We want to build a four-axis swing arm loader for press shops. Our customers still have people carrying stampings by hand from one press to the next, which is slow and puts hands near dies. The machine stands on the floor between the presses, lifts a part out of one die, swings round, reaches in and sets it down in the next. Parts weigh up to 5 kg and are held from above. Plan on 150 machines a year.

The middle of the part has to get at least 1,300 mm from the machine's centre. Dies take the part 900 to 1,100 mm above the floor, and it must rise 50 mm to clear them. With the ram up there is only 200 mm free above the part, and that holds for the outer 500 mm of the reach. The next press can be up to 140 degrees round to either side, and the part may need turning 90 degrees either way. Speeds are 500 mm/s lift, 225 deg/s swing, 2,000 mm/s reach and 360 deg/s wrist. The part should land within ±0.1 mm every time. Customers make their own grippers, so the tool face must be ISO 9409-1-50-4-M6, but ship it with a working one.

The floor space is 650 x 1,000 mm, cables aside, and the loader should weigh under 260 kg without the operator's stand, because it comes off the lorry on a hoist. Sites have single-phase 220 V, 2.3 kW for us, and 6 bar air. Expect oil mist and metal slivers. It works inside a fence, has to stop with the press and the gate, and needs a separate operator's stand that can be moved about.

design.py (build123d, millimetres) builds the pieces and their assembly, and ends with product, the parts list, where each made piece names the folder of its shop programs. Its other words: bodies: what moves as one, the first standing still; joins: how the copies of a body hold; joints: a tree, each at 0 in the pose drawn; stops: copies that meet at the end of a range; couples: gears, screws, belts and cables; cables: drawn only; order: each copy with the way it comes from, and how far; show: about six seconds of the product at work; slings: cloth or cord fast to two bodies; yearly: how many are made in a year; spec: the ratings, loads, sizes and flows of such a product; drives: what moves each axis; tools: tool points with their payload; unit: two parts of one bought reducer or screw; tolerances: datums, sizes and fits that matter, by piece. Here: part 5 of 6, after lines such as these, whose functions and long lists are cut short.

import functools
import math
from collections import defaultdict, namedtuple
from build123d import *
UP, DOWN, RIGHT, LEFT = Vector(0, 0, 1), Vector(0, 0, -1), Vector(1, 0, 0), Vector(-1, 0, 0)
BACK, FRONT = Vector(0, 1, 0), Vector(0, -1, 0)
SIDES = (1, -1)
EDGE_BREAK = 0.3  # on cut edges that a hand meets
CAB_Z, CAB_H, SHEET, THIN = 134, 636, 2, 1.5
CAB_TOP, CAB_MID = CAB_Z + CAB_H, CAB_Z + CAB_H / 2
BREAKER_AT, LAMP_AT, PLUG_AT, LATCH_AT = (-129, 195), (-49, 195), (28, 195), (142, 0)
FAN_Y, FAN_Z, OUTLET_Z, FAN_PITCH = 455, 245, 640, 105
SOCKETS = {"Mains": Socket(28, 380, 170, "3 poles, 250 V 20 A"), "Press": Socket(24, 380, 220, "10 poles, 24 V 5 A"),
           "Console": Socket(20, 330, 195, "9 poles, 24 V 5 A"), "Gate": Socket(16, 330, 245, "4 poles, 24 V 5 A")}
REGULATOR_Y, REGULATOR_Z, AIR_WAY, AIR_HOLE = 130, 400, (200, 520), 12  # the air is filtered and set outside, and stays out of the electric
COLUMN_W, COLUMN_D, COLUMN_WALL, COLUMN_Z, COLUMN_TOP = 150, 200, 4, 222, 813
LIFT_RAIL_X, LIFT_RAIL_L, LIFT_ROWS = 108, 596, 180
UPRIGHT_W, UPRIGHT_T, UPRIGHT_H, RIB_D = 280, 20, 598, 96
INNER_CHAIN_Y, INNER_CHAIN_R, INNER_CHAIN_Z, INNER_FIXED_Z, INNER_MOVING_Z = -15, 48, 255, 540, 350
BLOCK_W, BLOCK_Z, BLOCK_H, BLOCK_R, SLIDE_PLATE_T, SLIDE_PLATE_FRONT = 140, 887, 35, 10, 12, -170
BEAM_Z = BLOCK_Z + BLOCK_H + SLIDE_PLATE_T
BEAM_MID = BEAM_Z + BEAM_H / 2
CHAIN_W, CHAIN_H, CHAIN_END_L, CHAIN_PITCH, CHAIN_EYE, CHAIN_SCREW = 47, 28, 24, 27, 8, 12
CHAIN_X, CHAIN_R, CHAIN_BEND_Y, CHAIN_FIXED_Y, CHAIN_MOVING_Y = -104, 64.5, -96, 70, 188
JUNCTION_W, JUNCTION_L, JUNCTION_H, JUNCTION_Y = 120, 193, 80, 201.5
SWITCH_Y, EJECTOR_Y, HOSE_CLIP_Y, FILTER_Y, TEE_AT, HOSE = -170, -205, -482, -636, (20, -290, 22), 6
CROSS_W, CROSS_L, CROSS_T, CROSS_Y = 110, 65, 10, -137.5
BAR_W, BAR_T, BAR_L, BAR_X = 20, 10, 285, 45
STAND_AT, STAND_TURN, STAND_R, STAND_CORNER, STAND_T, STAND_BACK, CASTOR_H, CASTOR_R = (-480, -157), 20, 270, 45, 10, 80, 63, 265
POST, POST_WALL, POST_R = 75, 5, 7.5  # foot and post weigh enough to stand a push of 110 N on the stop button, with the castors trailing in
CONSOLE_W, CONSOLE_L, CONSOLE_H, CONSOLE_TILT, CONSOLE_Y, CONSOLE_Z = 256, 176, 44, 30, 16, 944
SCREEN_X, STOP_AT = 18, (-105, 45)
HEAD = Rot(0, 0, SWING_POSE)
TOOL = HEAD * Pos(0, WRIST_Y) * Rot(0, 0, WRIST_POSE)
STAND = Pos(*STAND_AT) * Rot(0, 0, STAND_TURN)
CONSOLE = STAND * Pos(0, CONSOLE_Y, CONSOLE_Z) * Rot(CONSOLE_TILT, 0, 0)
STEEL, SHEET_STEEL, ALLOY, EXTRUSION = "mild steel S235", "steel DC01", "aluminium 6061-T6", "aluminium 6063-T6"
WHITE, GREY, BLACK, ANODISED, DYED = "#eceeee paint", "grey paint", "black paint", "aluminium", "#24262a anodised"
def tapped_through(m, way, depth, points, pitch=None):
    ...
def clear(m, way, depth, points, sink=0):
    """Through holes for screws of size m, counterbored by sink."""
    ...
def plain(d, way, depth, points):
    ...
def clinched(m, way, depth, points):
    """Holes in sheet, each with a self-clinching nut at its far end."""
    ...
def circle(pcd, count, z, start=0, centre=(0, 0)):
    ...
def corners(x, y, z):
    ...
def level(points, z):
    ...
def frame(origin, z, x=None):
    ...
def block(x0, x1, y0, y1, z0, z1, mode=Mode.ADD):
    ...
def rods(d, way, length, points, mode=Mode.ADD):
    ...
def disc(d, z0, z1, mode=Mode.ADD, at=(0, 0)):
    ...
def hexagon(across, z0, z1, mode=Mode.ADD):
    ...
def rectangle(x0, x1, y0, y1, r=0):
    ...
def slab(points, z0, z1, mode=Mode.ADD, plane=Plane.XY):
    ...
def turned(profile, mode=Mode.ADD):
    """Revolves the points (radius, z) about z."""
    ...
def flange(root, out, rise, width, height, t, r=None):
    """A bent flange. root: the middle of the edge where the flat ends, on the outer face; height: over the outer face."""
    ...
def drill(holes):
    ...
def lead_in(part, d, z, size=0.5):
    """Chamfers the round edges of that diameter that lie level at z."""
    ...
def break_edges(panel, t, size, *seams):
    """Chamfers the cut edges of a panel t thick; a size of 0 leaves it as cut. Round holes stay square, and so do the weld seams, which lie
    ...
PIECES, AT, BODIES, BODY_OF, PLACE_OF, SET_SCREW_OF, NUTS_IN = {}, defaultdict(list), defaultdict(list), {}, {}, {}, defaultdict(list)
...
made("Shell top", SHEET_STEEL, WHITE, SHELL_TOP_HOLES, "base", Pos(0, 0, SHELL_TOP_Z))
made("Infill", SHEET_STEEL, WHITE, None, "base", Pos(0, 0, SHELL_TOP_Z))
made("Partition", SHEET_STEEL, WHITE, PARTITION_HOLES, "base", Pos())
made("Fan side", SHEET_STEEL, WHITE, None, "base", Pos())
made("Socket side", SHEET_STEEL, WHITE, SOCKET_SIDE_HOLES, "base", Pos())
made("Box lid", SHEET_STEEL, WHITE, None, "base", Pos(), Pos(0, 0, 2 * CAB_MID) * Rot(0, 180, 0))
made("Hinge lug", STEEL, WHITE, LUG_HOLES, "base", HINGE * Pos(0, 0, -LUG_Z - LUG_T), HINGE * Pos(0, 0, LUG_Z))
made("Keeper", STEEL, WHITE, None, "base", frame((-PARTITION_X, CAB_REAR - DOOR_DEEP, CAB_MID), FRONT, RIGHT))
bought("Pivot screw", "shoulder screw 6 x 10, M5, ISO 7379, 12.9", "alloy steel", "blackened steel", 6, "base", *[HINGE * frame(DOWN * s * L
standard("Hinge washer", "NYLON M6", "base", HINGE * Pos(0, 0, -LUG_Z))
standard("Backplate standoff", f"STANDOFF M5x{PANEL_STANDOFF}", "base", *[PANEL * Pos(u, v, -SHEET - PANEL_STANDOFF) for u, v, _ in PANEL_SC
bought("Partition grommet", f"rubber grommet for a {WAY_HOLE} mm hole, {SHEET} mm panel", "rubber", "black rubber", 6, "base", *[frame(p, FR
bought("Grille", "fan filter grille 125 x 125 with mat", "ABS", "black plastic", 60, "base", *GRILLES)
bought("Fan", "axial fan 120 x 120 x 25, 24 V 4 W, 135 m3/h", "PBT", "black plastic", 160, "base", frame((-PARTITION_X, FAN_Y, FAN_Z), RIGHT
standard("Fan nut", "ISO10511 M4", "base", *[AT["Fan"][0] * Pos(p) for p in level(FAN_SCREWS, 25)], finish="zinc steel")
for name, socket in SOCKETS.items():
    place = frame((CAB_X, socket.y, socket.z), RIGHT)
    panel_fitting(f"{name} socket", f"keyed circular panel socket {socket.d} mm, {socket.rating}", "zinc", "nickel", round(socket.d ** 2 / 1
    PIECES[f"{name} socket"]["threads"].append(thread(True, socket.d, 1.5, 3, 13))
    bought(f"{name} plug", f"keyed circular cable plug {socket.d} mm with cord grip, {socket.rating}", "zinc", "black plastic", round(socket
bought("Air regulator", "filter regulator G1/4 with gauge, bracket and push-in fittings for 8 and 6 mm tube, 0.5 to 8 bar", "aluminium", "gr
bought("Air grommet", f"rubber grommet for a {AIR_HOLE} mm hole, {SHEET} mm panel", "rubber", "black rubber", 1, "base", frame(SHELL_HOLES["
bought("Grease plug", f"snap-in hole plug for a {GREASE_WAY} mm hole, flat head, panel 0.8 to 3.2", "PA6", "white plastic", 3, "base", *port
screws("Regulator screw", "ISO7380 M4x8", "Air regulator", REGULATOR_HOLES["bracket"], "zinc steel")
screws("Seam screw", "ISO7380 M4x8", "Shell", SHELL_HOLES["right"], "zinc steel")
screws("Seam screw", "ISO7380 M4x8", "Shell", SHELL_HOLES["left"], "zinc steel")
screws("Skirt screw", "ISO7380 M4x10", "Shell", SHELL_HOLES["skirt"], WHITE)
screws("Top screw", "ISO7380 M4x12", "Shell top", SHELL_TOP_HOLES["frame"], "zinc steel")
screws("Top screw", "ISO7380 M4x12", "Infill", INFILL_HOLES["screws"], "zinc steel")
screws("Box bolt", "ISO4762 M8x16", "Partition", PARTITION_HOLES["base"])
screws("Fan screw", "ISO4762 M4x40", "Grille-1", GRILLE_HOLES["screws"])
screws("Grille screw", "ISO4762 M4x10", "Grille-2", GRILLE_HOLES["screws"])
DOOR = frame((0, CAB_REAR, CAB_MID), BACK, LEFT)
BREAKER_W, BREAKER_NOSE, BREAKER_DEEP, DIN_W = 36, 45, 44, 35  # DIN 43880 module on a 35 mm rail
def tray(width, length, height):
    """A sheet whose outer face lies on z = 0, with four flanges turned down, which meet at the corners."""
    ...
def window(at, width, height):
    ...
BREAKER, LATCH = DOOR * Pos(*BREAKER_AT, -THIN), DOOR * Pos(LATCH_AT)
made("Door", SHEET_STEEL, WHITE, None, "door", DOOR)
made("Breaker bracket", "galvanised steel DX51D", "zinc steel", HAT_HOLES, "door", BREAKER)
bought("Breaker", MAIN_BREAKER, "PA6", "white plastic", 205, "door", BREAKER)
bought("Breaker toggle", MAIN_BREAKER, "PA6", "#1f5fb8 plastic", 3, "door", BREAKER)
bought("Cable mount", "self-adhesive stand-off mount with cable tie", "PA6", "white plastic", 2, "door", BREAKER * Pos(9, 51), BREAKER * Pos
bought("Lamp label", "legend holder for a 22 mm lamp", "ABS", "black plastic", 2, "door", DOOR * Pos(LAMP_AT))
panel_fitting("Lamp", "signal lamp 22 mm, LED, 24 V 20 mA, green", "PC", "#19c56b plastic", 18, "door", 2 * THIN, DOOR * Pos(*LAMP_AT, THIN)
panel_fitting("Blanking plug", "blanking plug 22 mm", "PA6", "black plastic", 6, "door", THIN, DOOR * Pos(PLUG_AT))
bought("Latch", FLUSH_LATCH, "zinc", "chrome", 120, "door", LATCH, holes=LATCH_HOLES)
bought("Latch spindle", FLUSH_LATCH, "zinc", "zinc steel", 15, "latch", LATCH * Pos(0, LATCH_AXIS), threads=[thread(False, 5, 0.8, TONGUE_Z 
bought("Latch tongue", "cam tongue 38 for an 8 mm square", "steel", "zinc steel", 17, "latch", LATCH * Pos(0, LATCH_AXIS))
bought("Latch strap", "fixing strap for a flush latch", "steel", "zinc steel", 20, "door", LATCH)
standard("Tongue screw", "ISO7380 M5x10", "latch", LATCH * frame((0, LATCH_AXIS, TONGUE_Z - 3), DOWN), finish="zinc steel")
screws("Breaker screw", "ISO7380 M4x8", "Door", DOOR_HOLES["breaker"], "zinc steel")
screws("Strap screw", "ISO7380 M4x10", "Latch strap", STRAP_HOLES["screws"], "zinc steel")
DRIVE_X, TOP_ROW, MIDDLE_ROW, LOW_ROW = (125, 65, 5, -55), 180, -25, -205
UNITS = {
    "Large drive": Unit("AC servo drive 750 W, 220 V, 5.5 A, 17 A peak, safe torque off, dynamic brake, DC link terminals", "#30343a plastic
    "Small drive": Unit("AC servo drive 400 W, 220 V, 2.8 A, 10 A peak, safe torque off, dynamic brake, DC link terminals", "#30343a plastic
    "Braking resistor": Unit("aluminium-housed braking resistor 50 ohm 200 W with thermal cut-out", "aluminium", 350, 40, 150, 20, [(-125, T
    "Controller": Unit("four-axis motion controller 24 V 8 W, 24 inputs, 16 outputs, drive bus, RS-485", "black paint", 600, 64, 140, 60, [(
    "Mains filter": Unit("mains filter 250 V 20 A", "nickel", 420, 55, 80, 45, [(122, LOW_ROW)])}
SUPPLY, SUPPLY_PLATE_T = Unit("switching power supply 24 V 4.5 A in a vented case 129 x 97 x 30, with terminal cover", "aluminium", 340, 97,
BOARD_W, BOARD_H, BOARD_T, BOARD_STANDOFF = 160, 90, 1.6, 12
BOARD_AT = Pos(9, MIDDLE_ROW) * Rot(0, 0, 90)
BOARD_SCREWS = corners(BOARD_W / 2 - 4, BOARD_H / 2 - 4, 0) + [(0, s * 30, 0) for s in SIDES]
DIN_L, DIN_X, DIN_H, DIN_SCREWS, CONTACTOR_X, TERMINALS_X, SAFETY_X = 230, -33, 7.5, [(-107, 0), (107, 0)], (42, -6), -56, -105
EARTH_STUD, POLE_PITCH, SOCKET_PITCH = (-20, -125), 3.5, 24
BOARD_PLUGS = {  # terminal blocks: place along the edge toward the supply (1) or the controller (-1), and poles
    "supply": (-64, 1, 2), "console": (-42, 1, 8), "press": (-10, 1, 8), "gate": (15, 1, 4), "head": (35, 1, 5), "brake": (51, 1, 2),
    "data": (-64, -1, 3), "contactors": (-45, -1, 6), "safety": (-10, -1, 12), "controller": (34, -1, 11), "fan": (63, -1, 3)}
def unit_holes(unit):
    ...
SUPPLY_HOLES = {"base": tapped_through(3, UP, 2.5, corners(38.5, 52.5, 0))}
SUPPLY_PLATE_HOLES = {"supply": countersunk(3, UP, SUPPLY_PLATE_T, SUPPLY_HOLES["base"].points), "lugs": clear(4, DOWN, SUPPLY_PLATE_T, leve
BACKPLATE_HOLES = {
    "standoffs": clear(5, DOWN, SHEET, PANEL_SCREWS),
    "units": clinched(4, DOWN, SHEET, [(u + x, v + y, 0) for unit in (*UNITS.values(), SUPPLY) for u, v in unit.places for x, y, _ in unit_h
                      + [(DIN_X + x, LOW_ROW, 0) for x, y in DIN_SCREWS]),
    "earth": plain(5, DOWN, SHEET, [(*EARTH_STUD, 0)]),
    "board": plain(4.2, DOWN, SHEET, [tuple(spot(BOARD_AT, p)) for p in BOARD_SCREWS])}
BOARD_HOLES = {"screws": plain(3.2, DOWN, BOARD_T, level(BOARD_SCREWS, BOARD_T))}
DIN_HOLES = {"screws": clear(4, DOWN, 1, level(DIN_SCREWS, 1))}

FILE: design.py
def make_rail_device(width, height, deep, ways):
    """A device whose sprung foot hooks behind the rail's lips, with a row of terminals at each end."""
    with BuildPart() as device:
        block(-width / 2, width / 2, -height / 2, height / 2, DIN_H - 3, 0.7 * deep)
        block(-width / 2, width / 2, -height / 4, height / 4, DIN_H, deep)
        block(-width, width, 0.7 - DIN_W / 2, DIN_W / 2 - 0.7, 0, DIN_H, Mode.SUBTRACT)
        block(-width, width, -DIN_W / 2 - 0.05, DIN_W / 2 + 0.05, DIN_H - 1.05, DIN_H, Mode.SUBTRACT)
        rods(4, DOWN, 5, [(width * ((k + 0.5) / ways - 0.5), s * 0.38 * height, 0.7 * deep) for k in range(ways) for s in SIDES], Mode.SUBTRACT)
    return device.part


RING_T, RING_END = 0.8, Vector(17.8, 0, 2.5)


def make_ring_terminal():
    with BuildPart() as lug:
        disc(9.5, 0, RING_T)
        block(0, RING_END.X, -2, 2, 0, RING_T)
        rods(4.9, LEFT, 10.5, [RING_END])
        disc(5.3, 0, RING_T, Mode.SUBTRACT)
    return lug.part


def make_earth_stud(collar):
    with BuildPart() as stud:
        disc(5, 0, 10)
        lead_in(stud, 5, 10, 0.6)
        if collar:
            disc(6.5, 0, 1)
    return stud.part


def make_earth_nut():
    with BuildPart() as nut:
        hexagon(8, 0, 5)
        turned([(0, 0), (5.9, 0), (5.9, 1), (4, 2), (0, 2)])
        disc(5, 0, 5, Mode.SUBTRACT)
    return nut.part


BOARD = PANEL * BOARD_AT * Pos(0, 0, BOARD_STANDOFF - SHEET)
made("Backplate", "galvanised steel DX51D", "zinc steel", BACKPLATE_HOLES, "base", PANEL)
made("Interface board", "FR4", "green plastic", None, "base", BOARD)
standard("Board standoff", f"STANDOFF M3x{BOARD_STANDOFF}", "base", *[BOARD * Pos(x, y, -BOARD_STANDOFF) for x, y, _ in BOARD_SCREWS])
for name, unit in UNITS.items():
    bought(name, unit.sold_as, "aluminium", unit.finish, unit.grams, "base", *[PANEL * Pos(at) for at in unit.places])
    screws("Unit screw", "ISO7380 M4x6", name, unit_holes(unit)["lugs"], "zinc steel")
made("Supply plate", ALLOY, "aluminium", None, "base", PANEL * Pos(SUPPLY.places[0]))
bought("Power supply", SUPPLY.sold_as, "aluminium", SUPPLY.finish, SUPPLY.grams, "base", PANEL * Pos(*SUPPLY.places[0], SUPPLY_PLATE_T), holes=SUPPLY_HOLES)
screws("Supply screw", "ISO10642 M3x6", "Supply plate", SUPPLY_PLATE_HOLES["supply"], "zinc steel")
screws("Supply plate screw", "ISO7380 M4x8", "Supply plate", SUPPLY_PLATE_HOLES["lugs"], "zinc steel")
bought("DIN rail", f"top-hat rail 35 x 7.5, {DIN_L} long", "steel", "zinc steel", 75, "base", PANEL * Pos(DIN_X, LOW_ROW))
bought("Contactor", "contactor 230 V 18 A, coil 24 V 3 W, with mirror contact", "PA6", "light grey plastic", 330, "base", *[PANEL * Pos(x, LOW_ROW) for x in CONTACTOR_X])
bought("Terminals", "rail terminal blocks, 4 ways for mains and 4 for earth, 2.5 mm2, 24 A", "PA6", "grey plastic", 80, "base", PANEL * Pos(TERMINALS_X, LOW_ROW))
bought("Safety relay", "safety relay 24 V 3 W, PL e, two channels with cross-fault detection, monitored reset, two contacts at once and two after 0.5 s", "PA6", "yellow plastic", 220, "base", PANEL * Pos(SAFETY_X, LOW_ROW))
EARTHED = {  # each has a stud of its own, masked in the coating
    "Backplate-1": PANEL * Pos(*EARTH_STUD, -SHEET) * Rot(0, 0, 180), "Door-1": DOOR * frame((-90, 90, -THIN), DOWN, FRONT), "Socket side-1": frame((PARTITION_X, 440, 200), LEFT, BACK),
    "Rib-1": frame((LIFT_RAIL_X + UPRIGHT_T / 2, RIB_Y + RIB_D / 2, 490), RIGHT, DOWN), "Shell-1": frame((PARTITION_X, 235, 680), LEFT, DOWN),
    "Column-1": frame((0, COLUMN_D / 2 - COLUMN_WALL, 620), FRONT, DOWN), "Beam-1": HEAD * frame((20, 175, BEAM_Z), DOWN, FRONT), "Junction box-1": JUNCTION * frame((-42, -30, THIN), UP, BACK),
    "Arm-1": JUNCTION * frame((*ARM_STUD_AT, 0), UP, BACK), "Junction hood-1": JUNCTION * frame((-30, -55, JUNCTION_H - THIN), DOWN, BACK)}
STUD_ON = {}

for piece, place in EARTHED.items():
    if piece == "Backplate-1":
        standard("Earth stud", "STUD M5x10", "base", place, finish="zinc steel")
    elif piece in ("Beam-1", "Arm-1"):
        bought("Alloy weld stud", "weld stud M5 x 10, ISO 13918 PT, aluminium AlMg3", "aluminium 5052-H32", "aluminium", 0.6, BODY_OF[piece], place, threads=[thread(True, 5, 0.8, 1.8, 10)])
    else:
        bought("Weld stud", "weld stud M5 x 10, ISO 13918 PT, steel 4.8, copper plated", STEEL, "copper", 1.5, BODY_OF[piece], place, threads=[thread(True, 5, 0.8, 1.8, 10)])
    STUD_ON[piece] = BODIES[BODY_OF[piece]][-1]
    seat = place * Pos(0, 0, SHEET if piece == "Backplate-1" else 1)
    bought("Earth lug", "earth cable lug M5, crimped, for 2.5 mm2", "copper", "tin", 1, BODY_OF[piece], seat)
    bought("Earth nut", "serrated flange nut M5, class 8, zinc plated, DIN 6923", "steel", "zinc steel", 2, BODY_OF[piece], seat * Pos(0, 0, RING_T), threads=[thread(False, 5, 0.8, 0, 5)])
screws("Unit screw", "ISO7380 M4x6", "DIN rail", DIN_HOLES["screws"], "zinc steel")
screws("Backplate screw", "ISO7380 M5x10", "Backplate", BACKPLATE_HOLES["standoffs"], "zinc steel")
screws("Board screw", "ISO7380 M3x6", "Interface board", BOARD_HOLES["screws"], "zinc steel")

# ======================================================================== Pedestal

CASTORS = [Pos(0, STAND_BACK) * Rot(0, 0, 120 * k) * Pos(0, -CASTOR_R, CASTOR_H) for k in range(3)]
CASTOR_SCREWS, CASTOR_WHEEL, CASTOR_TRAIL = corners(14, 14, 0), 40, 14
STAND_HOLES = {"castors": tapped_through(4, UP, STAND_T, level([tuple(spot(c, p)) for c in CASTORS for p in CASTOR_SCREWS], 0))}
CASTOR_HOLES = {"plate": clear(4, UP, 2, level(CASTOR_SCREWS, -2))}


def make_pedestal_foot():
    with BuildPart() as foot:
        slab([(x, y, STAND_CORNER) for x, y, _ in circle(2 * (STAND_R + 2 * STAND_CORNER), 3, 0, -90, (0, STAND_BACK))], 0, STAND_T)
        drill(STAND_HOLES)
    return foot.part


POST_TOP = CONSOLE_Z - CONSOLE_Y * math.tan(math.radians(CONSOLE_TILT)) - CASTOR_H - STAND_T


def make_pedestal_post():
    a, b = POST / 2, POST / 2 - POST_WALL
    with BuildPart() as post:
        slab(rectangle(-a, a, -a, a, POST_R), 0, POST_TOP + POST)
        slab(rectangle(-b, b, -b, b, POST_R - POST_WALL), 0, POST_TOP + POST, Mode.SUBTRACT)
        split(bisect_by=Plane(Pos(0, 0, POST_TOP) * Rot(CONSOLE_TILT, 0, 0)), keep=Keep.BOTTOM)
    return post.part


def make_castor():
    axle = CASTOR_WHEEL / 2 - CASTOR_H
    with BuildPart() as castor:
        slab(rectangle(-19, 19, -19, 19, 4), -2, 0)
        disc(26, -10, -2)
        block(-9.5, 9.5, -11, 16, -13, -10)
        for s in SIDES:
            slab([(-11, -10), (16, -10), (CASTOR_TRAIL + 7, axle - 6, 3), (CASTOR_TRAIL - 7, axle - 6, 3)], s * 7.5, s * 9.5, plane=Plane.YZ)
        rods(6, RIGHT, 20, [(-10, CASTOR_TRAIL, axle)])
        slab([(15, -10), (15, -13), (30, -19), (52, -22), (52, -19), (31, -16)], -7, 7, plane=Plane.YZ)  # brake pedal
        drill(CASTOR_HOLES)
    return castor.part


def make_castor_wheel():
    r = CASTOR_WHEEL / 2
    with BuildPart() as wheel:
        turned([(3.1, -7), (r, -7, 4), (r, 7, 4), (3.1, 7)])
    return wheel.part


SCREEN_W, SCREEN_H, SCREEN_BEZEL, GLASS_W, GLASS_H, GLAND_X = 204, 145, 6, 154, 86, -104
SCREEN_CUT, SCREEN_SCREWS, CONSOLE_SCREWS, CONSOLE_SCREW_Z = (184, 132), corners(97, 50, 0), (-20, 20), 26
REAR_SCREW_X, REAR_SCREW_Y, CONSOLE_LUG_W, CONSOLE_LUG_T = 97, 77, 20, 4
HOOK_W, HOOK_OUT, HOOK_H, HOOK_Y = 35, 15, 24, 8
CONSOLE_HOLES = {
    "stop": plain(PANEL_HOLE, DOWN, THIN, [(*STOP_AT, 0)]),
    "screen": clear(3, DOWN, THIN, [(SCREEN_X + x, y, 0) for x, y, _ in SCREEN_SCREWS]),
    "floor": clear(4, BACK, THIN, [(x, -CONSOLE_L / 2, CONSOLE_SCREW_Z - CONSOLE_H) for x in CONSOLE_SCREWS]),
    "gland": plain(16.3, BACK, THIN, [(GLAND_X, -CONSOLE_L / 2, -CONSOLE_H / 2)])}


def make_console(edge=EDGE_BREAK):
    with BuildPart() as console:
        tray(CONSOLE_W, CONSOLE_L, CONSOLE_H)
        window((SCREEN_X, 0), *SCREEN_CUT)
        drill(CONSOLE_HOLES)
        break_edges(console, THIN, edge)
    return console.part


CONSOLE_INSIDE = CONSOLE_L / 2 - THIN
CONSOLE_FLOOR_HOLES = {
    "screws": clinched(4, BACK, SHEET, [(x, -CONSOLE_INSIDE, CONSOLE_SCREW_Z) for x in CONSOLE_SCREWS]),
    "rear": clear(4, UP, SHEET, [(s * REAR_SCREW_X, REAR_SCREW_Y, 0) for s in SIDES])}
CONSOLE_LUG_HOLES = {"screw": tapped_through(4, UP, CONSOLE_LUG_T, [(0, 0, 0)])}


def make_console_lug():
    a, wall = CONSOLE_LUG_W / 2, CONSOLE_INSIDE - REAR_SCREW_Y
    with BuildPart() as lug:
        slab([(-a, -8, 3), (a, -8, 3), (a, wall), (-a, wall)], 0, CONSOLE_LUG_T)
        drill(CONSOLE_LUG_HOLES)
    return lug.part


def make_console_hook():
    root = HOOK_OUT - 2 * THIN
    with BuildPart() as hook:
        block(0, root, -HOOK_W / 2, HOOK_W / 2, 0, THIN)
        flange((root, 0, 0), RIGHT, UP, HOOK_W, HOOK_H, THIN)
    return hook.part


def make_console_floor():
    x, y = CONSOLE_W / 2 - THIN - 0.3, CONSOLE_INSIDE - BEND
    with BuildPart() as floor:
        block(-x, x, -y, y - 0.3, 0, SHEET)
        flange((0, -y, 0), FRONT, UP, 140, CONSOLE_SCREW_Z + 8, SHEET)
        flange((0, y - 0.3, 0), BACK, UP, 140, CONSOLE_H - BEND, SHEET)
        drill(CONSOLE_FLOOR_HOLES)
    return floor.part


SCREEN_HOLES = {"back": tapped_through(3, UP, 5, SCREEN_SCREWS)}


def make_touch_panel():
    with BuildPart() as panel:
        slab(rectangle(-SCREEN_W / 2, SCREEN_W / 2, -SCREEN_H / 2, SCREEN_H / 2, 4), 0, SCREEN_BEZEL)
        chamfer(panel.faces().sort_by(Axis.Z)[-1].edges(), 1)
        slab(rectangle(1 - SCREEN_CUT[0] / 2, SCREEN_CUT[0] / 2 - 1, 1 - SCREEN_CUT[1] / 2, SCREEN_CUT[1] / 2 - 1, 3), -28, 0)
        block(-GLASS_W / 2, GLASS_W / 2, -GLASS_H / 2, GLASS_H / 2, SCREEN_BEZEL - 2, SCREEN_BEZEL, Mode.SUBTRACT)
        block(-GLASS_W / 2 - 3, GLASS_W / 2 + 3, -GLASS_H / 2 - 3, GLASS_H / 2 + 3, SCREEN_BEZEL - 2, SCREEN_BEZEL - 1, Mode.SUBTRACT)
        drill(SCREEN_HOLES)
    return panel.part


def make_touch_screen():
    with BuildPart() as glass:
        block(-GLASS_W / 2 - 3, GLASS_W / 2 + 3, -GLASS_H / 2 - 3, GLASS_H / 2 + 3, SCREEN_BEZEL - 2, SCREEN_BEZEL - 1)
    return glass.part


def make_stop_mushroom():
    with BuildPart() as mushroom:
        turned([(0, 17), (17, 17), (20, 19), (20, 29, 4), (0, 32)])
    return mushroom.part


def make_gland():
    with BuildPart() as gland:
        turned([(0, -8), (8, -8), (8, 0), (7.6, 0), (7.6, 5.5), (10.6, 5.5), (10.6, 19), (7.6, 25), (0, 25)])
        hexagon(19, 0, 3.5)
        disc(9, -8, 25, Mode.SUBTRACT)
    return gland.part


CONSOLE_TOP = CONSOLE * Pos(0, 0, CONSOLE_H)
GLAND = CONSOLE_TOP * frame(CONSOLE_HOLES["gland"].points[0], FRONT, RIGHT)
CASTOR, TOUCH_PANEL, STOP_BUTTON = "swivel castor 40 with brake, plate 38 x 38, 25 kg", "touch panel 7 inch, 24 V 6 W, RS-485, with M3 brass inserts", "short-bodied emergency stop for a 22 mm hole, latching red mushroom, 22 N, two opening contacts"
made("Pedestal foot", STEEL, WHITE, STAND_HOLES, "base", STAND * Pos(0, 0, CASTOR_H))
made("Pedestal post", STEEL, WHITE, None, "base", STAND * Pos(0, 0, CASTOR_H + STAND_T))
made("Console floor", SHEET_STEEL, WHITE, CONSOLE_FLOOR_HOLES, "base", CONSOLE)
made("Console", SHEET_STEEL, WHITE, None, "base", CONSOLE_TOP)
made("Console lug", STEEL, WHITE, CONSOLE_LUG_HOLES, "base", *[CONSOLE * Pos(p) for p in level(CONSOLE_FLOOR_HOLES["rear"].points, SHEET)])
made("Console hook", SHEET_STEEL, WHITE, None, "base", CONSOLE * Pos(CONSOLE_W / 2, HOOK_Y, CONSOLE_H / 2))
CASTOR_PLACES = [STAND * c * Rot(0, 0, turn) for c, turn in zip(CASTORS, (90, 0, 180))]
bought("Castor", CASTOR, "steel", BLACK, 75, "base", *CASTOR_PLACES)
bought("Castor wheel", CASTOR, "polyurethane", "black plastic", 25, "base", *[p * frame((0, CASTOR_TRAIL, CASTOR_WHEEL / 2 - CASTOR_H), RIGHT) for p in CASTOR_PLACES])
bought("Touch panel", TOUCH_PANEL, "ABS", "#34373c plastic", 520, "base", CONSOLE_TOP * Pos(SCREEN_X, 0), holes=SCREEN_HOLES)
bought("Touch screen", TOUCH_PANEL, "PET", "#a9d3f2 plastic", 35, "base", CONSOLE_TOP * Pos(SCREEN_X, 0))
panel_fitting("Stop button", STOP_BUTTON, "PA6", "black plastic", 40, "base", THIN, CONSOLE_TOP * Pos(STOP_AT))
bought("Stop mushroom", STOP_BUTTON, "PC", "#d8232f plastic", 12, "base", CONSOLE_TOP * Pos(STOP_AT))
standard("Gland", "GLAND M16", "base", GLAND, finish="black plastic")
bought("Gland nut", "lock nut M16 x 1.5 for a cable gland", "PA6", "black plastic", 2, "base", GLAND * Pos(0, 0, -THIN - 5), threads=[thread(False, 16, 1.5, 0, 5)])
screws("Castor screw", "ISO7380 M4x10", "Castor", CASTOR_HOLES["plate"])
screws("Screen screw", "ISO7380 M3x6", "Touch panel", clear(3, UP, THIN, level(SCREEN_SCREWS, -THIN)), "zinc steel")
screws("Console screw", "ISO7380 M4x8", "Console", CONSOLE_HOLES["floor"], "zinc steel")
screws("Console screw", "ISO7380 M4x8", "Console floor", CONSOLE_FLOOR_HOLES["rear"], "zinc steel")

# ======================================================================== Order of assembly


def step(*names, way=UP, travel=60, within=Pos()):
    return {"put": copies(*names), "from": list(heading(within, way)), "travel": travel}


def driven(*names, travel=None):
    """Steps that put screws, pins and nuts in along their own axes."""
    ways = defaultdict(list)
    for copy in copies(*names):
        name, way = copy.rsplit("-", 1)[0], heading(PLACE_OF[copy], UP)
        ways[tuple(round(c, 6) + 0 for c in way), travel or float(PIECES[name]["bought"].rsplit("x")[-1]) + 5].append(copy)
    return [{"put": together, "from": list(way), "travel": length} for (way, length), together in ways.items()]


def group(name, *steps, way=UP, travel=100, within=Pos()):
    return [{"group": name, "steps": flat(steps)}, {"put": [f"@{name}"], "from": list(heading(within, way)), "travel": travel}]


def nuts(*names):
    return driven(*[nut for copy in copies(*names) for nut in NUTS_IN[copy]], travel=12)


def with_nuts(name, *more, **how):
    return group(name.lower(), step(name), nuts(name), *more, **{"travel": 60, **how})


def earth(piece):
    k = list(EARTHED).index(piece)
    return driven(STUD_ON[piece], travel=15) + driven(f"Earth lug-{k + 1}", travel=15) + driven(f"Earth nut-{k + 1}", travel=15)


def flat(steps):
    return [s for entry in steps for s in (entry if isinstance(entry, list) else [entry])]


def threaded(*names):
    return {"put": copies(*names), "in_place": "threaded"}


def some(name, *numbers):
    return [f"{name}-{n}" for n in numbers]


def gearhead_parts(name):
    return [f"{name} gearhead {part}" for part in ("front", "ring", "adapter", "output", "input")]


def set_screw(pulley_name):
    return driven(SET_SCREW_OF[pulley_name], travel=12)


SWING_ORDER = [
    step("Column head"), step("Reducer housing", "Reducer output", "Reducer input"), driven("Reducer screw"), step("Input pulley", way=DOWN), driven("Input pulley screw"),
    driven("Swing sensor", travel=50), step("Swing sensor nut"), step("Swing motor post", way=DOWN),
    group("swing motor", step("Swing motor plate"), step("Swing motor", "Swing rotor", way=DOWN), driven("Swing motor screw"), step("Swing motor pulley"), set_screw("Swing motor pulley"), way=DOWN),
    threaded("Swing belt"), step("Swing post washer", way=DOWN), driven("Swing post screw")]
FRAME_ORDER = [
    step("Base plate"), step("Riser", way=DOWN), step("Foot bar", way=DOWN), driven("Foot bolt", "Upright dowel"),
    group("upright", step("Upright"), step("Rib", way=BACK, travel=110), earth("Rib-1")), driven("Upright bolt"),
    step("Lift rail", way=FRONT), driven("Lift rail screw"), step(*some("Lift block", 2, 4), travel=620), step(*some("Lift block", 1, 3), travel=420),
    driven(*some("Grease fitting", 1, 2, 3, 4), *some("Lift buffer", 1, 2), travel=15),
    group("lift screw", step("Ball screw", "Ball nut"), driven("Grease fitting-5", travel=15), step("Nut housing", travel=450), driven("Ball nut screw"),
          step("Fixed support", "Fixed bearing rings", way=DOWN, travel=90), step("Screw lock nut", way=DOWN), step("Parallel key", way=BACK), step("Screw pulley", way=DOWN), set_screw("Screw pulley"),
          step("Floating support", "Floating bearing ring"), step("Circlip"), way=FRONT), driven("Support bolt"),
    threaded("Lift belt"), step("Lift motor post"),
    group("lift motor", step("Lift motor plate"), step("Lift motor", "Lift rotor"), driven("Lift motor screw"), step("Lift motor pulley", way=DOWN), set_screw("Lift motor pulley"), travel=600),
    step("Lift post washer"), driven("Lift post screw"), step("Lift sensor", way=BACK, travel=50), driven("Lift sensor nut", travel=25), step("Block spacer", way=FRONT),
    group("column", step("Column"), step("Saddle", way=BACK), step("Column flange"), earth("Column-1"), driven("Head dowel"), step("Column cover", way=FRONT), driven("Cover screw"),
          step("Lift chain end-2", "Column grommet", way=RIGHT), driven(*some("Lift chain screw", 3, 4)), way=FRONT, travel=400),
    driven("Saddle screw"), step("Nut shim", travel=160), driven("Nut housing bolt"),
    step("Grease distributor", way=RIGHT), driven("Distributor screw"), driven("Grease nipple-1", travel=12),
    group("chain post", step("Chain post"), step("Lift chain end-1", way=LEFT), driven(*some("Lift chain screw", 1, 2)), way=RIGHT), driven("Chain post screw"), step("Lift chain", way=DOWN, travel=25),
    group("tie plate", step("Tie plate"), driven(*some("Lift buffer", 3, 4), travel=15), travel=150), driven("Tie screw"),
    {"group": "swing drive", "steps": flat(SWING_ORDER)}, {"put": ["@swing drive"], "path": [[0, 0, 15], [0, -SWING_PLATE_ASIDE, 0], [0, 0, 210]]}, driven("Column head screw"), step("Swing stop pin", travel=80)]

BACKPLATE_ORDER = [
    step("Backplate"), nuts("Backplate"), step("Board standoff", way=FRONT), earth("Backplate-1"), step("Interface board", *UNITS, "DIN rail", way=BACK),
    group("supply", step("Supply plate"), step("Power supply", way=BACK), driven("Supply screw"), way=BACK), driven("Unit screw", "Board screw", "Supply plate screw"), step("Contactor", "Terminals", "Safety relay", way=BACK)]
DOOR_ORDER = [
    step("Door"), step("Breaker", "Breaker toggle", way=FRONT), with_nuts("Breaker bracket", way=FRONT), driven("Breaker screw"), step("Cable mount", way=FRONT),
    earth("Door-1"), step("Lamp label", way=BACK), step("Lamp", "Blanking plug", "Latch", "Latch spindle", way=BACK), step("Lamp nut", "Blanking plug nut", "Latch strap", way=FRONT),
    driven("Strap screw")]
HANGING_ORDER = [{"put": [copy], "path": [list(way * 15), [0, -140, 0], [160 - PLACE_OF[copy].position.X, 0, 0], [0, 0, OUTLET_Z - PLACE_OF[copy].position.Z], [120, 0, 0]]}
                 for copy, way in zip(copies("Hinge washer", "Pivot screw", "Latch tongue", "Tongue screw"), (FRONT, UP, DOWN, FRONT, FRONT))]
CABINET_ORDER = [
    group("box", step("Partition"), nuts("Partition"), step("Backplate standoff", way=FRONT), step("Box lid-2", way=DOWN), step("Fan side", way=LEFT), with_nuts("Socket side", way=RIGHT),
          earth("Socket side-1"), step("Hinge lug", way=LEFT), step("Keeper", way=RIGHT), step("Box lid-1"), step("Partition grommet", way=BACK),
          {"group": "backplate", "steps": flat(BACKPLATE_ORDER)}, {"put": ["@backplate"], "path": [[0, 20, 0], [20, 0, 0], [0, 320, 0]]}, driven("Backplate screw"),
          step("Fan", way=RIGHT), driven("Grille-1", *[f"{name} socket" for name in SOCKETS], travel=40), driven("Fan screw"), driven("Fan nut", travel=15),
          {"put": copies(*[f"{name} socket nut" for name in SOCKETS]), "path": [[-30, 0, 0], [0, 0, 40], [0, 330, 0]]},
          group("door", *DOOR_ORDER, way=BACK), *HANGING_ORDER, driven("Grille-2", travel=40), driven("Grille screw"), way=BACK), driven("Box bolt"),
    group("shell", step("Shell"), nuts("Shell"), with_nuts("Shell top"), earth("Shell-1"), way=FRONT, travel=540), step("Infill"), driven("Seam screw", "Skirt screw", "Top screw"),
    step("Air regulator", "Air grommet", way=RIGHT), driven("Regulator screw"), step("Grease plug", way=RIGHT),
    step("Bellows", "Bellows flange", "Bellows collar", travel=130), driven("Bellows screw"), step("Bellows plate"), driven("Bellows plate screw", "Collar screw"), step("Swing buffer")]

BEAM_ORDER = [
    step("Beam"), earth("Beam-1"), step("Slide plate", way=DOWN), driven("Beam screw"),
    group("idler", step("Idler block"), step("Idler pulley", way=FRONT, within=HEAD), step("Idler shaft", way=RIGHT, travel=70, within=HEAD), set_screw("Idler pulley"),
          driven("Idler outer ring", "Idler inner ring", travel=20), way=FRONT, within=HEAD),
    group("reach drive", step("Drive block"), step("Reach pulley", way=BACK, within=HEAD), step(*gearhead_parts("Reach"), way=LEFT, within=HEAD), driven("Reach gearhead screw", travel=75), set_screw("Reach pulley"),
          step("Side cover", way=RIGHT, within=HEAD), step("Reach motor", "Reach rotor", way=LEFT, within=HEAD), driven("Side cover screw", "Reach motor screw", "Reach hub screw"), way=BACK, within=HEAD),
    step("Belt jaw"), threaded("Reach belt"), driven("Reach buffer", travel=10), step("Belt clamp"), driven("Jaw screw"),
    driven("End plate", "Reach rail", "Reach sensor", travel=30), driven("End screw", "Reach rail screw", "Reach sensor screw"),
    step(*some("Reach block", 1, 3), way=FRONT, travel=680, within=HEAD), step(*some("Reach block", 2, 4), way=FRONT, travel=600, within=HEAD),
    driven(*some("Grease nipple", 2, 3, 4, 5), travel=12), step("Cheek-1", way=RIGHT, within=HEAD), step("Cheek-2", way=LEFT, within=HEAD), driven("Cheek screw"),
    group("carriage top", step("Carriage top"), step("Striker", way=DOWN), driven("Striker screw"), driven("Belt set screw", travel=70)), driven("Carriage screw", "Cheek dowel"),
    step("Rail stop", way=RIGHT, within=HEAD), driven("Rail stop screw")]
ARM_ORDER = [
    step("Arm"), nuts("Arm"), earth("Arm-1"),
    # The wrist is built on the bench, and slides into the arm with its belt on; it comes out the same way for a new belt.
    group("wrist", step("Wrist housing"), step("Spindle pulley", way=FRONT, travel=75, within=HEAD),
          group("spindle", step("Wrist spindle"), step("Lower outer ring", "Lower inner ring"), step("Spindle key", way=FRONT, within=TOOL), step("Tool dowel", way=DOWN), way=DOWN),
          step("Upper outer ring", "Upper inner ring"), threaded("Wrist belt"), way=FRONT, travel=780, within=HEAD),
    driven("Housing screw"), step("Spindle washer"), driven("Spindle screw"),
    # The drive comes down into the slack belt. Through the arm's floor the belt is lifted onto the teeth and seen to mesh, before journal and plate close the opening.
    group("wrist drive", step("Wrist mount"), driven("Web dowel"), step(*gearhead_parts("Wrist")), driven("Wrist gearhead screw"), step("Wrist drive pulley", way=DOWN), step("Locking bush", way=DOWN),
          step("Wrist motor", "Wrist rotor"), driven("Wrist motor screw", "Wrist hub screw")),
    group("journal", step("Pulley journal"), step("Outboard outer ring", "Outboard inner ring", way=DOWN), way=DOWN), driven("Journal screw"), step("Bearing plate", way=DOWN), driven("Bearing plate screw"),
    step("Tension block"), driven("Tension block screw", "Jack screw"), step("Mount washer", travel=30), driven("Mount screw"),
    with_nuts("Arm cap-1", way=FRONT, within=HEAD), with_nuts("Arm cap-2", way=BACK, within=HEAD), driven("Cap screw")]
TOOL_ORDER = [
    step("Tool plate"), step("Cross plate", way=DOWN), driven("Cross plate screw"), step("Cup bar", "Manifold", way=DOWN), driven("Bar screw", "Manifold screw"),
    step("Cup arm"), driven("Cup arm screw"), step("Cup holder", "Cup", way=DOWN), step("Cup nut"), {"put": copies("Cable tie"), "in_place": "tied"}]
HEAD_ORDER = [
    step("Cable liner", travel=110), group("swing block", step("Swing block"), step("Cable grip"), driven("Dog screw", "Slide dowel")), driven("Output screw", travel=45),
    group("beam", *BEAM_ORDER), driven("Slide plate screw"), with_nuts("Chain tray", way=LEFT, within=HEAD), step("Reach chain end-1"), driven("Tray screw", *some("Reach chain screw", 1, 2)),
    group("arm", *ARM_ORDER), driven("Arm screw", "Arm dowel", travel=60), with_nuts("Junction box", earth("Junction box-1")), step("Terminal strip"), driven("Junction screw", "Strip screw"),
    step("Junction grommet-1", way=FRONT, within=HEAD), step("Junction grommet-2", way=LEFT, within=HEAD),
    with_nuts("Chain bracket", way=LEFT, within=HEAD), driven("Chain bracket screw"), step("Reach chain end-2", way=DOWN), driven(*some("Reach chain screw", 3, 4), travel=60), step("Reach chain", way=FRONT, travel=25, within=HEAD),
    {"put": copies("Switch bracket"), "path": [list(heading(HEAD, FRONT) * 5), [0, 0, 90]]}, step("Hose clip", "Vacuum filter"),
    step("Ejector", "Ejector inlet", "Ejector valve", "Ejector silencer"), driven("Fitting screw", "Ejector screw"),
    step("Vacuum switch", "Switch display", way=LEFT, within=HEAD), driven("Switch screw"), step("Hose tee"), group("hood", step("Junction hood"), earth("Junction hood-1")), driven("Hood screw"),
    group("tool", *TOOL_ORDER, way=DOWN), driven("Flange screw")]

PEDESTAL_ORDER = [
    step("Pedestal foot"), step("Pedestal post"), with_nuts("Console floor"), step("Castor", "Castor wheel", way=DOWN), driven("Castor screw"),
    group("console", step("Console"), step("Console lug", way=DOWN, within=CONSOLE), step("Console hook", way=RIGHT, within=CONSOLE),
          step("Touch panel", "Touch screen", "Stop button", "Stop mushroom", within=CONSOLE), step("Stop button nut", way=DOWN, within=CONSOLE), driven("Screen screw"),
          driven("Gland", travel=20), step("Gland nut", way=BACK, travel=10, within=CONSOLE), within=CONSOLE), driven("Console screw")]
FINISH_ORDER = [step("Timber", way=DOWN), step("Anchor washer"), driven("Coach screw", travel=80), driven(*[f"{name} plug" for name in SOCKETS], travel=20),
                group("pedestal", *PEDESTAL_ORDER, way=LEFT, travel=300)]

# ======================================================================== Cables and hoses


def abreast(points, across, a, b):
    """The way that runs beside these corner points: at its start it lies a along across."""
    ways = [(q - p).normalized() for p, q in zip(points, points[1:])]
    off = across * a + ways[0].cross(across) * b
    beside = [points[0] + off]
    for p, before, after in zip(points[1:], ways, ways[1:]):
        mitre = (before + after).normalized()
        beside.append(p + off - before * (off.dot(mitre) / before.dot(mitre)))
        off -= mitre * (2 * off.dot(mitre))
    return beside + [points[-1] + off]


def lead(d, *items, finish="black rubber"):
    """A cable through rounded corner points. A word names the body that carries the next points, and a number their radius."""
    body, radius, nodes = "base", 3.6 * d, []
    for item in items:
        if isinstance(item, str):
            body = item
        elif isinstance(item, (int, float)):
            radius = item or 3.6 * d
        else:
            nodes.append((body, Vector(item), radius))
    legs = [q - p for (_, p, _), (_, q, _) in zip(nodes, nodes[1:])]
    turns = [0] + [math.tan(math.radians(u.get_angle(v)) / 2) for u, v in zip(legs, legs[1:])] + [0]
    through = [(*nodes[0][:2], legs[0].normalized())]
    for k, (body, p, radius) in enumerate(nodes[1:-1], 1):
        if turns[k] > 1e-3:
            cut = turns[k] * min(radius, (legs[k - 1].length - 0.5) / (turns[k - 1] + turns[k]), (legs[k].length - 0.5) / (turns[k] + turns[k + 1]))
            through += [(body, p - legs[k - 1].normalized() * cut, legs[k - 1].normalized()), (body, p + legs[k].normalized() * cut, legs[k].normalized())]
    through.append((*nodes[-1][:2], legs[-1].normalized()))
    return {"d": d, "finish": finish, "through": [[b, [round(c, 2) for c in p], [round(c, 4) for c in way]] for b, p, way in through]}


def on(place, *points):
    return [spot(place, p) for p in points]


def to_motor(name, size, which, run):
    """The last leg into a motor's power plug (0) or encoder plug (1)."""
    plug = servo_plugs(size)[which]
    return on(AT[f"{name} motor"][0], plug + UP * run, plug)


def drive_socket(axis, row, side=0):
    return Vector(DRIVE_X[axis] + side, TOP_ROW + SOCKET_PITCH * row, UNITS["Large drive" if axis < 2 else "Small drive"].deep + 2)


def supply_terminal(x):
    return Vector(*SUPPLY.places[0], SUPPLY_PLATE_T + SUPPLY.deep - 8) + Vector(x, 8 - SUPPLY.h / 2)


def to_lug(piece, run=25):
    return on(AT["Earth lug"][list(EARTHED).index(piece)], RING_END + RIGHT * run, RING_END)


def unit_face(name, x=0, y=0):
    return Vector(*UNITS[name].places[0], UNITS[name].deep) + Vector(x, y)


def rise(point, height):
    """From a point on the backplate's gear straight out toward the door."""
    return on(PANEL, point, (point.X, point.Y, height))


def from_board(plug, run, height, pole=0):
    x, edge, _ = BOARD_PLUGS[plug]
    x, y, z = x + POLE_PITCH * pole, edge * (BOARD_H / 2 - 2), BOARD_T + 4
    return on(BOARD, (x, y, z), (x, y + edge * run, z), (x, y + edge * run, height - BOARD_STANDOFF + SHEET))


def bridge(d, start, end, height, **more):
    return lead(d, *rise(start, height), *rise(end, height)[::-1], **more)


def chained(d, row, height):
    """From each drive to the next."""
    return [bridge(d, drive_socket(axis, row, -6), drive_socket(axis + 1, row, 6), height) for axis in (LIFT, SWING, REACH)]


def from_plug(name, run):
    return on(AT[f"{name} socket"][0], (0, 0, 45), (0, 0, 45 + run))


def behind_socket(name, run=40, side=0):
    return on(AT[f"{name} socket"][0], (0, side, -20), (0, side, -20 - run))


LAY = 6.5  # from one cable of a bundle to the next
LIFT_WAY = [Vector(p) for p in (
    (WAY_X, 470, WAY_Z[0]), (WAY_X, 130, WAY_Z[0]), (CHAIN_POST_X - CHAIN_H / 2, 70, WAY_Z[0]), (CHAIN_POST_X - CHAIN_H / 2, INNER_CHAIN_Y, WAY_Z[0]),
    (CHAIN_POST_X - CHAIN_H / 2, INNER_CHAIN_Y, INNER_CHAIN_Z - INNER_CHAIN_R), (COLUMN_W / 2 + CHAIN_H / 2, INNER_CHAIN_Y, INNER_CHAIN_Z - INNER_CHAIN_R),
    (COLUMN_W / 2 + CHAIN_H / 2, INNER_CHAIN_Y, COLUMN_WAY_Z), (0, INNER_CHAIN_Y, COLUMN_WAY_Z), (0, INNER_CHAIN_Y, 520))]
SWING_WAY = on(HEAD, (0, -4, SWING_PLATE_Z - 40), (0, -4, BEAM_Z - SLIDE_PLATE_T - 7.3), (0, 100, BEAM_Z - SLIDE_PLATE_T - 7.3))
REACH_WAY = on(HEAD, (3, 100, 914.7), (-20, 150, 888), (-55, 240, 900), (CHAIN_X, 225, CHAIN_Z - CHAIN_R), (CHAIN_X, CHAIN_BEND_Y - CHAIN_R, CHAIN_Z - CHAIN_R),
               (CHAIN_X, CHAIN_BEND_Y - CHAIN_R, CHAIN_Z + CHAIN_R), (CHAIN_X, 228, CHAIN_Z + CHAIN_R)) + on(JUNCTION, (-96, *SIDE_GROMMET), (-32, *SIDE_GROMMET))


def up_the_column(source, a, b):
    """From a source on the backplate through the partition and the lift chain into the column."""
    way = abreast(LIFT_WAY, RIGHT, a * LAY, b * LAY)
    return [*source, Vector(way[0].X, source[-1].Y, way[0].Z), *way[1:4], 60, way[4], "column", way[5], 0, *way[6:]]


def through_the_swing(source, a, b):
    return [*up_the_column(source, -a, 0.5 - b), "head", *abreast(SWING_WAY, heading(HEAD, RIGHT), a * LAY, b * LAY)]


def through_the_chain(a, b):
    way = abreast(REACH_WAY, heading(HEAD, Vector(50, 23, 0).normalized()), (a - 0.5) * LAY, b * LAY)
    return [*way[1:4], 80, way[4], "arm", way[5], 0, *way[6:]]


def along_the_reach(source, a, b):
    return [*through_the_swing(source, a, b), *through_the_chain(a, b)]


def out_of_the_junction(x, z, start=-10):
    return on(JUNCTION, (x, start, FRONT_GROMMET[1] + z), (x, -JUNCTION_L / 2 - 28, FRONT_GROMMET[1] + z))


def to_the_upright(source, x, z):
    """From a source on the backplate through the partition to the rib's window."""
    return [*source, (WAY_X + x, source[-1].Y, WAY_Z[1] + z), (WAY_X + x, RIB_Y + RIB_D / 2 - x, WAY_Z[1] + z)]


LIFT, SWING, REACH, WRIST = range(4)
MAINS_ROW, TORQUE_OFF_ROW, BUS_ROW, ENCODER_ROW, MOTOR_ROW, LINK_ROW = [2.5 - k for k in range(6)]
WINDOW_Y, STRIP = RIB_Y + RIB_D / 2, AT["Terminal strip"][0]
CONTACT = [[Vector(x, LOW_ROW + s * 29, 63) for s in SIDES] for x in CONTACTOR_X]
TERMINAL = [Vector(TERMINALS_X, LOW_ROW + s * 18, 31.5) for s in SIDES]
EARTH, AIR = "#a8b820 plastic", "black plastic"
AIR_IN = [Vector(p) for p in (spot(REGULATOR, (REGULATOR_PORT, 0, REGULATOR_AXIS)), *[(x, AIR_WAY[0], z) for x, z in ((CAB_X + REGULATOR_AXIS, REGULATOR_Z), (CAB_X + REGULATOR_AXIS, AIR_WAY[1]), (148, AIR_WAY[1]), (148, 585))])]
POWER_CABLES = [
    lead(16, *from_plug("Mains", 60), (315, 400, 8), (289, 500, 8), (280, 640, 8)),
    lead(8, *behind_socket("Mains"), (150, 555, 185), (140, 560, 520), "door", *on(BREAKER, (-9, -95, -25), (-9, -40, -25))),
    lead(8, "door", *on(BREAKER, (9, 40, -25), (9, 86, -25)), "base", (194, 520, 733), (194, 490, 345), *on(PANEL, (122, -107, 100), (122, -125, 30), (122, LOW_ROW + 40, 30))),
    bridge(7, unit_face("Mains filter", 0, -25), CONTACT[0][1], 110), bridge(6, CONTACT[0][0] + RIGHT * 6, CONTACT[1][0] + LEFT * 6, 115), bridge(6, CONTACT[1][1], TERMINAL[1], 110),
    bridge(7, TERMINAL[0], drive_socket(WRIST, MAINS_ROW, -6), 250),
    *chained(6, MAINS_ROW, 200), *chained(5, LINK_ROW, 191),
    bridge(5, unit_face("Mains filter", 0, 5), supply_terminal(-20), 130),
    bridge(5, drive_socket(LIFT, LINK_ROW, 6), unit_face("Braking resistor", 0, -70), 208),
    lead(3, *behind_socket("Mains", 60, 7), *rise(TERMINAL[1] + RIGHT * 13, 200)[::-1], finish=EARTH),
    lead(3, *rise(TERMINAL[0] + RIGHT * 13, 60), spot(PANEL, (-70, -150, 40)), *to_lug("Backplate-1", 35), finish=EARTH),
    lead(3, *rise(TERMINAL[0] + LEFT * 13, 225), (150, 560, 430), "door", *to_lug("Door-1", 40), finish=EARTH),
    lead(3, *rise(TERMINAL[1] + LEFT * 13, 170), *to_lug("Socket side-1", 30), finish=EARTH),
    lead(3, *to_the_upright(rise(TERMINAL[0] + LEFT * 18, 112), -9, 11)[:-1], (WAY_X - 9, 270, WAY_Z[1] + 11), *to_lug("Rib-1", 35), finish=EARTH),
    lead(3, *to_the_upright(rise(TERMINAL[1] + LEFT * 18, 135), 9, 11)[:-1], (WAY_X + 9, 255, WAY_Z[1] + 11), *to_lug("Shell-1", 200), finish=EARTH),
    lead(3, *up_the_column(rise(TERMINAL[0] + RIGHT * 18, 153), -0.5, -0.5), (0, 60, 550), *to_lug("Column-1", 25), finish=EARTH),
    lead(3, *through_the_swing(rise(TERMINAL[1] + RIGHT * 18, 158), 0.5, 0), *to_lug("Beam-1", 20), finish=EARTH),
    lead(3, "head", *to_lug("Beam-1", 35)[::-1], spot(HEAD, (14, 112, 897)), *through_the_chain(0.5, 0), *on(JUNCTION, (-14, 46, 22), (-18, 22, 12)), *to_lug("Junction box-1", 25), finish=EARTH),
    lead(3, "arm", *to_lug("Junction box-1", 28)[::-1], spot(JUNCTION, (-20, 32, 12)), *to_lug("Arm-1", 22), finish=EARTH),
    lead(3, "arm", *to_lug("Arm-1", 18)[::-1], *on(JUNCTION, (18, 30, 14), (18, 75, 20), (-30, 75, 62)), *to_lug("Junction hood-1", 50), finish=EARTH),  # long enough to lay the hood aside
    lead(6, *to_the_upright(rise(drive_socket(LIFT, MOTOR_ROW), 198), 7, 0), (88, WINDOW_Y - 7, WAY_Z[1]), (88, WINDOW_Y - 9, 280), *to_motor("Lift", SERVO_750_BRAKE, 0, 33)),
    lead(5, *to_the_upright(rise(drive_socket(LIFT, ENCODER_ROW), 205), -7, 0), (84, WINDOW_Y + 7, WAY_Z[1]), (84, WINDOW_Y + 5, 300), *to_motor("Lift", SERVO_750_BRAKE, 1, 33)),
    lead(6, *up_the_column(rise(drive_socket(SWING, MOTOR_ROW), 212), 1, -1), (-59, 46, 620), (-59, 46, 755), *to_motor("Swing", SERVO_750, 0, 41)),
    lead(5, *up_the_column(rise(drive_socket(SWING, ENCODER_ROW), 219), 0, -1), (-57, 60, 630), (-57, 60, 735), *to_motor("Swing", SERVO_750, 1, 41)),
    lead(6, *through_the_swing(rise(drive_socket(REACH, MOTOR_ROW), 226), -1, -0.5), *on(HEAD, (-12, 200, 912), (-60, 345, 925)), *to_motor("Reach", SERVO_400, 0, 45)),
    lead(5, *through_the_swing(rise(drive_socket(REACH, ENCODER_ROW), 233), -1, 0.5), *on(HEAD, (-5, 200, 918), (-55, 362, 925)), *to_motor("Reach", SERVO_400, 1, 65)),
    lead(6, *along_the_reach(rise(drive_socket(WRIST, MOTOR_ROW), 180), 0, -0.5), *on(JUNCTION, (-5, 46, 26)), *out_of_the_junction(-3.5, 3.5), *on(ARM, (-6, 55, 21)), *to_motor("Wrist", SERVO_400, 0, 130)),
    lead(5, *along_the_reach(rise(drive_socket(WRIST, ENCODER_ROW), 240), 0, 0.5), *on(JUNCTION, (5, 54, 32)), *out_of_the_junction(3.5, 3.5), *on(ARM, (3, 55, 21)), *to_motor("Wrist", SERVO_400, 1, 150))]
SIGNAL_CABLES = [
    lead(4, *rise(supply_terminal(25), 60), *from_board("supply", 16, 60)[::-1]),

    *[lead(d, *from_board(plug, 20, 90), *rise(unit_face("Controller", 0, y), 90)[::-1]) for plug, d, y in (("controller", 6, 55), ("data", 4, -55))],
    lead(4, *rise(unit_face("Controller", 25, 55), 187), spot(PANEL, (145, TOP_ROW - 30, 187)), *rise(drive_socket(LIFT, BUS_ROW, 6), 187)[::-1]), *chained(4, BUS_ROW, 190),
    lead(4, *rise(Vector(SAFETY_X + 7, LOW_ROW + 42, 80.5), 175), *on(PANEL, (SAFETY_X + 7, 90, 175), (SAFETY_X + 7, TOP_ROW + 20, 170)), *rise(drive_socket(WRIST, TORQUE_OFF_ROW, -6), 170)[::-1]), *chained(4, TORQUE_OFF_ROW, 190),
    lead(6, *from_board("safety", 20, 145), *rise(Vector(SAFETY_X, LOW_ROW + 42, 80.5), 145)[::-1]),
    *[lead(4, *from_board("contactors", 15, height, pole), *rise(contact[0] + RIGHT * 17, height)[::-1]) for pole, height, contact in zip((-1.5, 1.5), (100, 105), CONTACT)],
    lead(3, *to_the_upright(from_board("brake", 16, 140), 7, -9), (76, WINDOW_Y - 7, WAY_Z[1] - 9), (76, WINDOW_Y - 12, 295), *[p + RIGHT * 3 for p in to_motor("Lift", SERVO_750_BRAKE, 0, 18)]),
    lead(3, *from_board("fan", 16, 110, 1), (-150, FAN_Y - 20, 330), (-195, FAN_Y, 335), (-195, FAN_Y, FAN_Z + 60)),
    lead(3, *from_board("fan", 16, 265, -1), (150, 560, 500), "door", *on(DOOR, (LAMP_AT[0], 120, -55), (*LAMP_AT, -55), (*LAMP_AT, THIN - 36))),
    *[lead(d, *from_board(name.lower(), 20, height), spot(PANEL, (-170, SOCKETS[name].z - CAB_MID, height)), *behind_socket(name)[::-1]) for name, d, height in (("Gate", 5, 141), ("Console", 6, 125), ("Press", 6, 164))],
    *[lead(3, *to_the_upright(rise(unit_face("Controller", 0, -20 * k), 120 + 5 * k), 0, dz), (x, WINDOW_Y, WAY_Z[1] + dz), (x, WINDOW_Y, z), spot(AT["Lift sensor"][k], (0, 0, -45)))
      for k, ((x, z), dz) in enumerate(zip(LIFT_SENSORS, (-10, 10)))],
    lead(3, *up_the_column(rise(unit_face("Controller", 0, 20), 247), -1, -1), (30, -10, 570), (*SWING_SENSOR_AT, 640), spot(AT["Swing sensor"][0], (0, 0, -45))),
    lead(3, *through_the_swing(rise(unit_face("Controller", 15, 20), 243), -0.5, 0), *on(HEAD, (-3, 190, 925), (-40, REACH_SENSOR_Y, 915), (-40, REACH_SENSOR_Y, BEAM_MID + SENSOR_Z - 7.5))),
    lead(6, *along_the_reach(from_board("head", 20, 171), 1, 0.5), *on(STRIP, (-55, 46, 27), (-32, 8, 10), (-9, 8, 10))),
    lead(3, "arm", *on(STRIP, (-4, -12, 16), (-4, -12, 52)), *out_of_the_junction(1, -6, -50), *on(ARM, (-40, 45, 25), (-40, -70, 25), (-28, -120, SWITCH_Z), (-28, SWITCH_Y + SWITCH / 2, SWITCH_Z))),
    lead(3, "arm", *on(STRIP, (4, -20, 16), (4, -20, 52)), *out_of_the_junction(5, -3, -55), *on(ARM, (30, 60, 22), (48, 30, 11), (60, -150, 11), (60, EJECTOR_Y + 10, 11))),
    lead(8, *from_plug("Console", 32), 70, (325, 330, 4), (425, 474, 4), (450, 720, 4), (150, 740, 4), 200, (-204, 680, 4), (-630, 850, 4), (-950, 730, 4), (-790, 250, 4), (-970, 70, 4),
         (-900, 0, 160), (-625, -245, 560), (-582, -275, 750), 0, *on(GLAND, (0, 0, 60), (0, 0, -45)), spot(CONSOLE_TOP, (SCREEN_X + 1 - SCREEN_CUT[0] / 2, -10, -18))),
    lead(4, *on(CONSOLE_TOP, (SCREEN_X + 1 - SCREEN_CUT[0] / 2, 10, -20), (STOP_AT[0], 10, -20), (STOP_AT[0], STOP_AT[1] - 9.5, -20))),
    lead(16, *from_plug("Press", 60), (372, 440, 8), (390, 640, 8)),
    lead(6, *from_plug("Gate", 24), 60, (282, 290, 190), (300, 230, 3), (308, -250, 3), (346, -700, 3))]
HOSES = [
    lead(8, *on(REGULATOR, (-REGULATOR_PORT, 0, REGULATOR_AXIS), (-REGULATOR_PORT - 60, 0, REGULATOR_AXIS)), 60, (292, 0, 4), (292, -250, 4), (330, -700, 4), finish=AIR),
    lead(HOSE, *along_the_reach(AIR_IN, 1, -0.5), *on(JUNCTION, (-8, 42, 28)), *out_of_the_junction(-3.5, -3.5),
         *on(ARM, (-25, 55, 22), (-43, 35, 11), (-43, EJECTOR_Y + 16, 11)), finish=AIR),
    lead(HOSE, "arm", *on(ARM, (12, EJECTOR_Y - 16, 11), (12, EJECTOR_Y - 34, 11)), *on(TEE, (0, 32, 0), (0, -45, 0)), 90, *on(ARM, (5, -405, 36)), 0,
         *on(ARM, (0, HOSE_CLIP_Y + 18, 5), (0, FILTER_Y + 70, 5), (0, FILTER_Y + 40, 8.5), (0, FILTER_Y - 45, 8.5)), 45, *on(ARM, (30, -760, 10), (85, -760, -15)),
         "tool", *on(TOOL, (85, -10, 973), (0, -58, 977)), 0, *on(MANIFOLD, (0, 40, MANIFOLD_Z), (0, 2, MANIFOLD_Z)), finish=AIR),
    lead(5.8, "arm", *on(ARM, (SWITCH_BRACKET_X + 14, SWITCH_Y, SWITCH_Z), (34, SWITCH_Y, SWITCH_Z)), *on(TEE, BRANCH * 52, BRANCH * 10), finish=AIR),
    *[lead(HOSE, "tool", *on(TOOL, (s * port, CROSS_Y - 2, 986), (s * port, -190, 986), *[(s * x, y, z) for x, y, z in way]), *on(holder, (-BARB_L - 19, 0, BARB_Z), (-BARB_ROOT - 1, 0, BARB_Z)), finish=AIR)
      for s, holders in zip(SIDES, (HOLDERS[:2], HOLDERS[2:]))
      for port, way, holder in zip((12, 4), ([(15, -265, 974), (65, -315, 976)], [(12, -250, 999), (BAR_X, -272, 999), (BAR_X, -322, 999), (54, -348, 1002)]), holders)]]
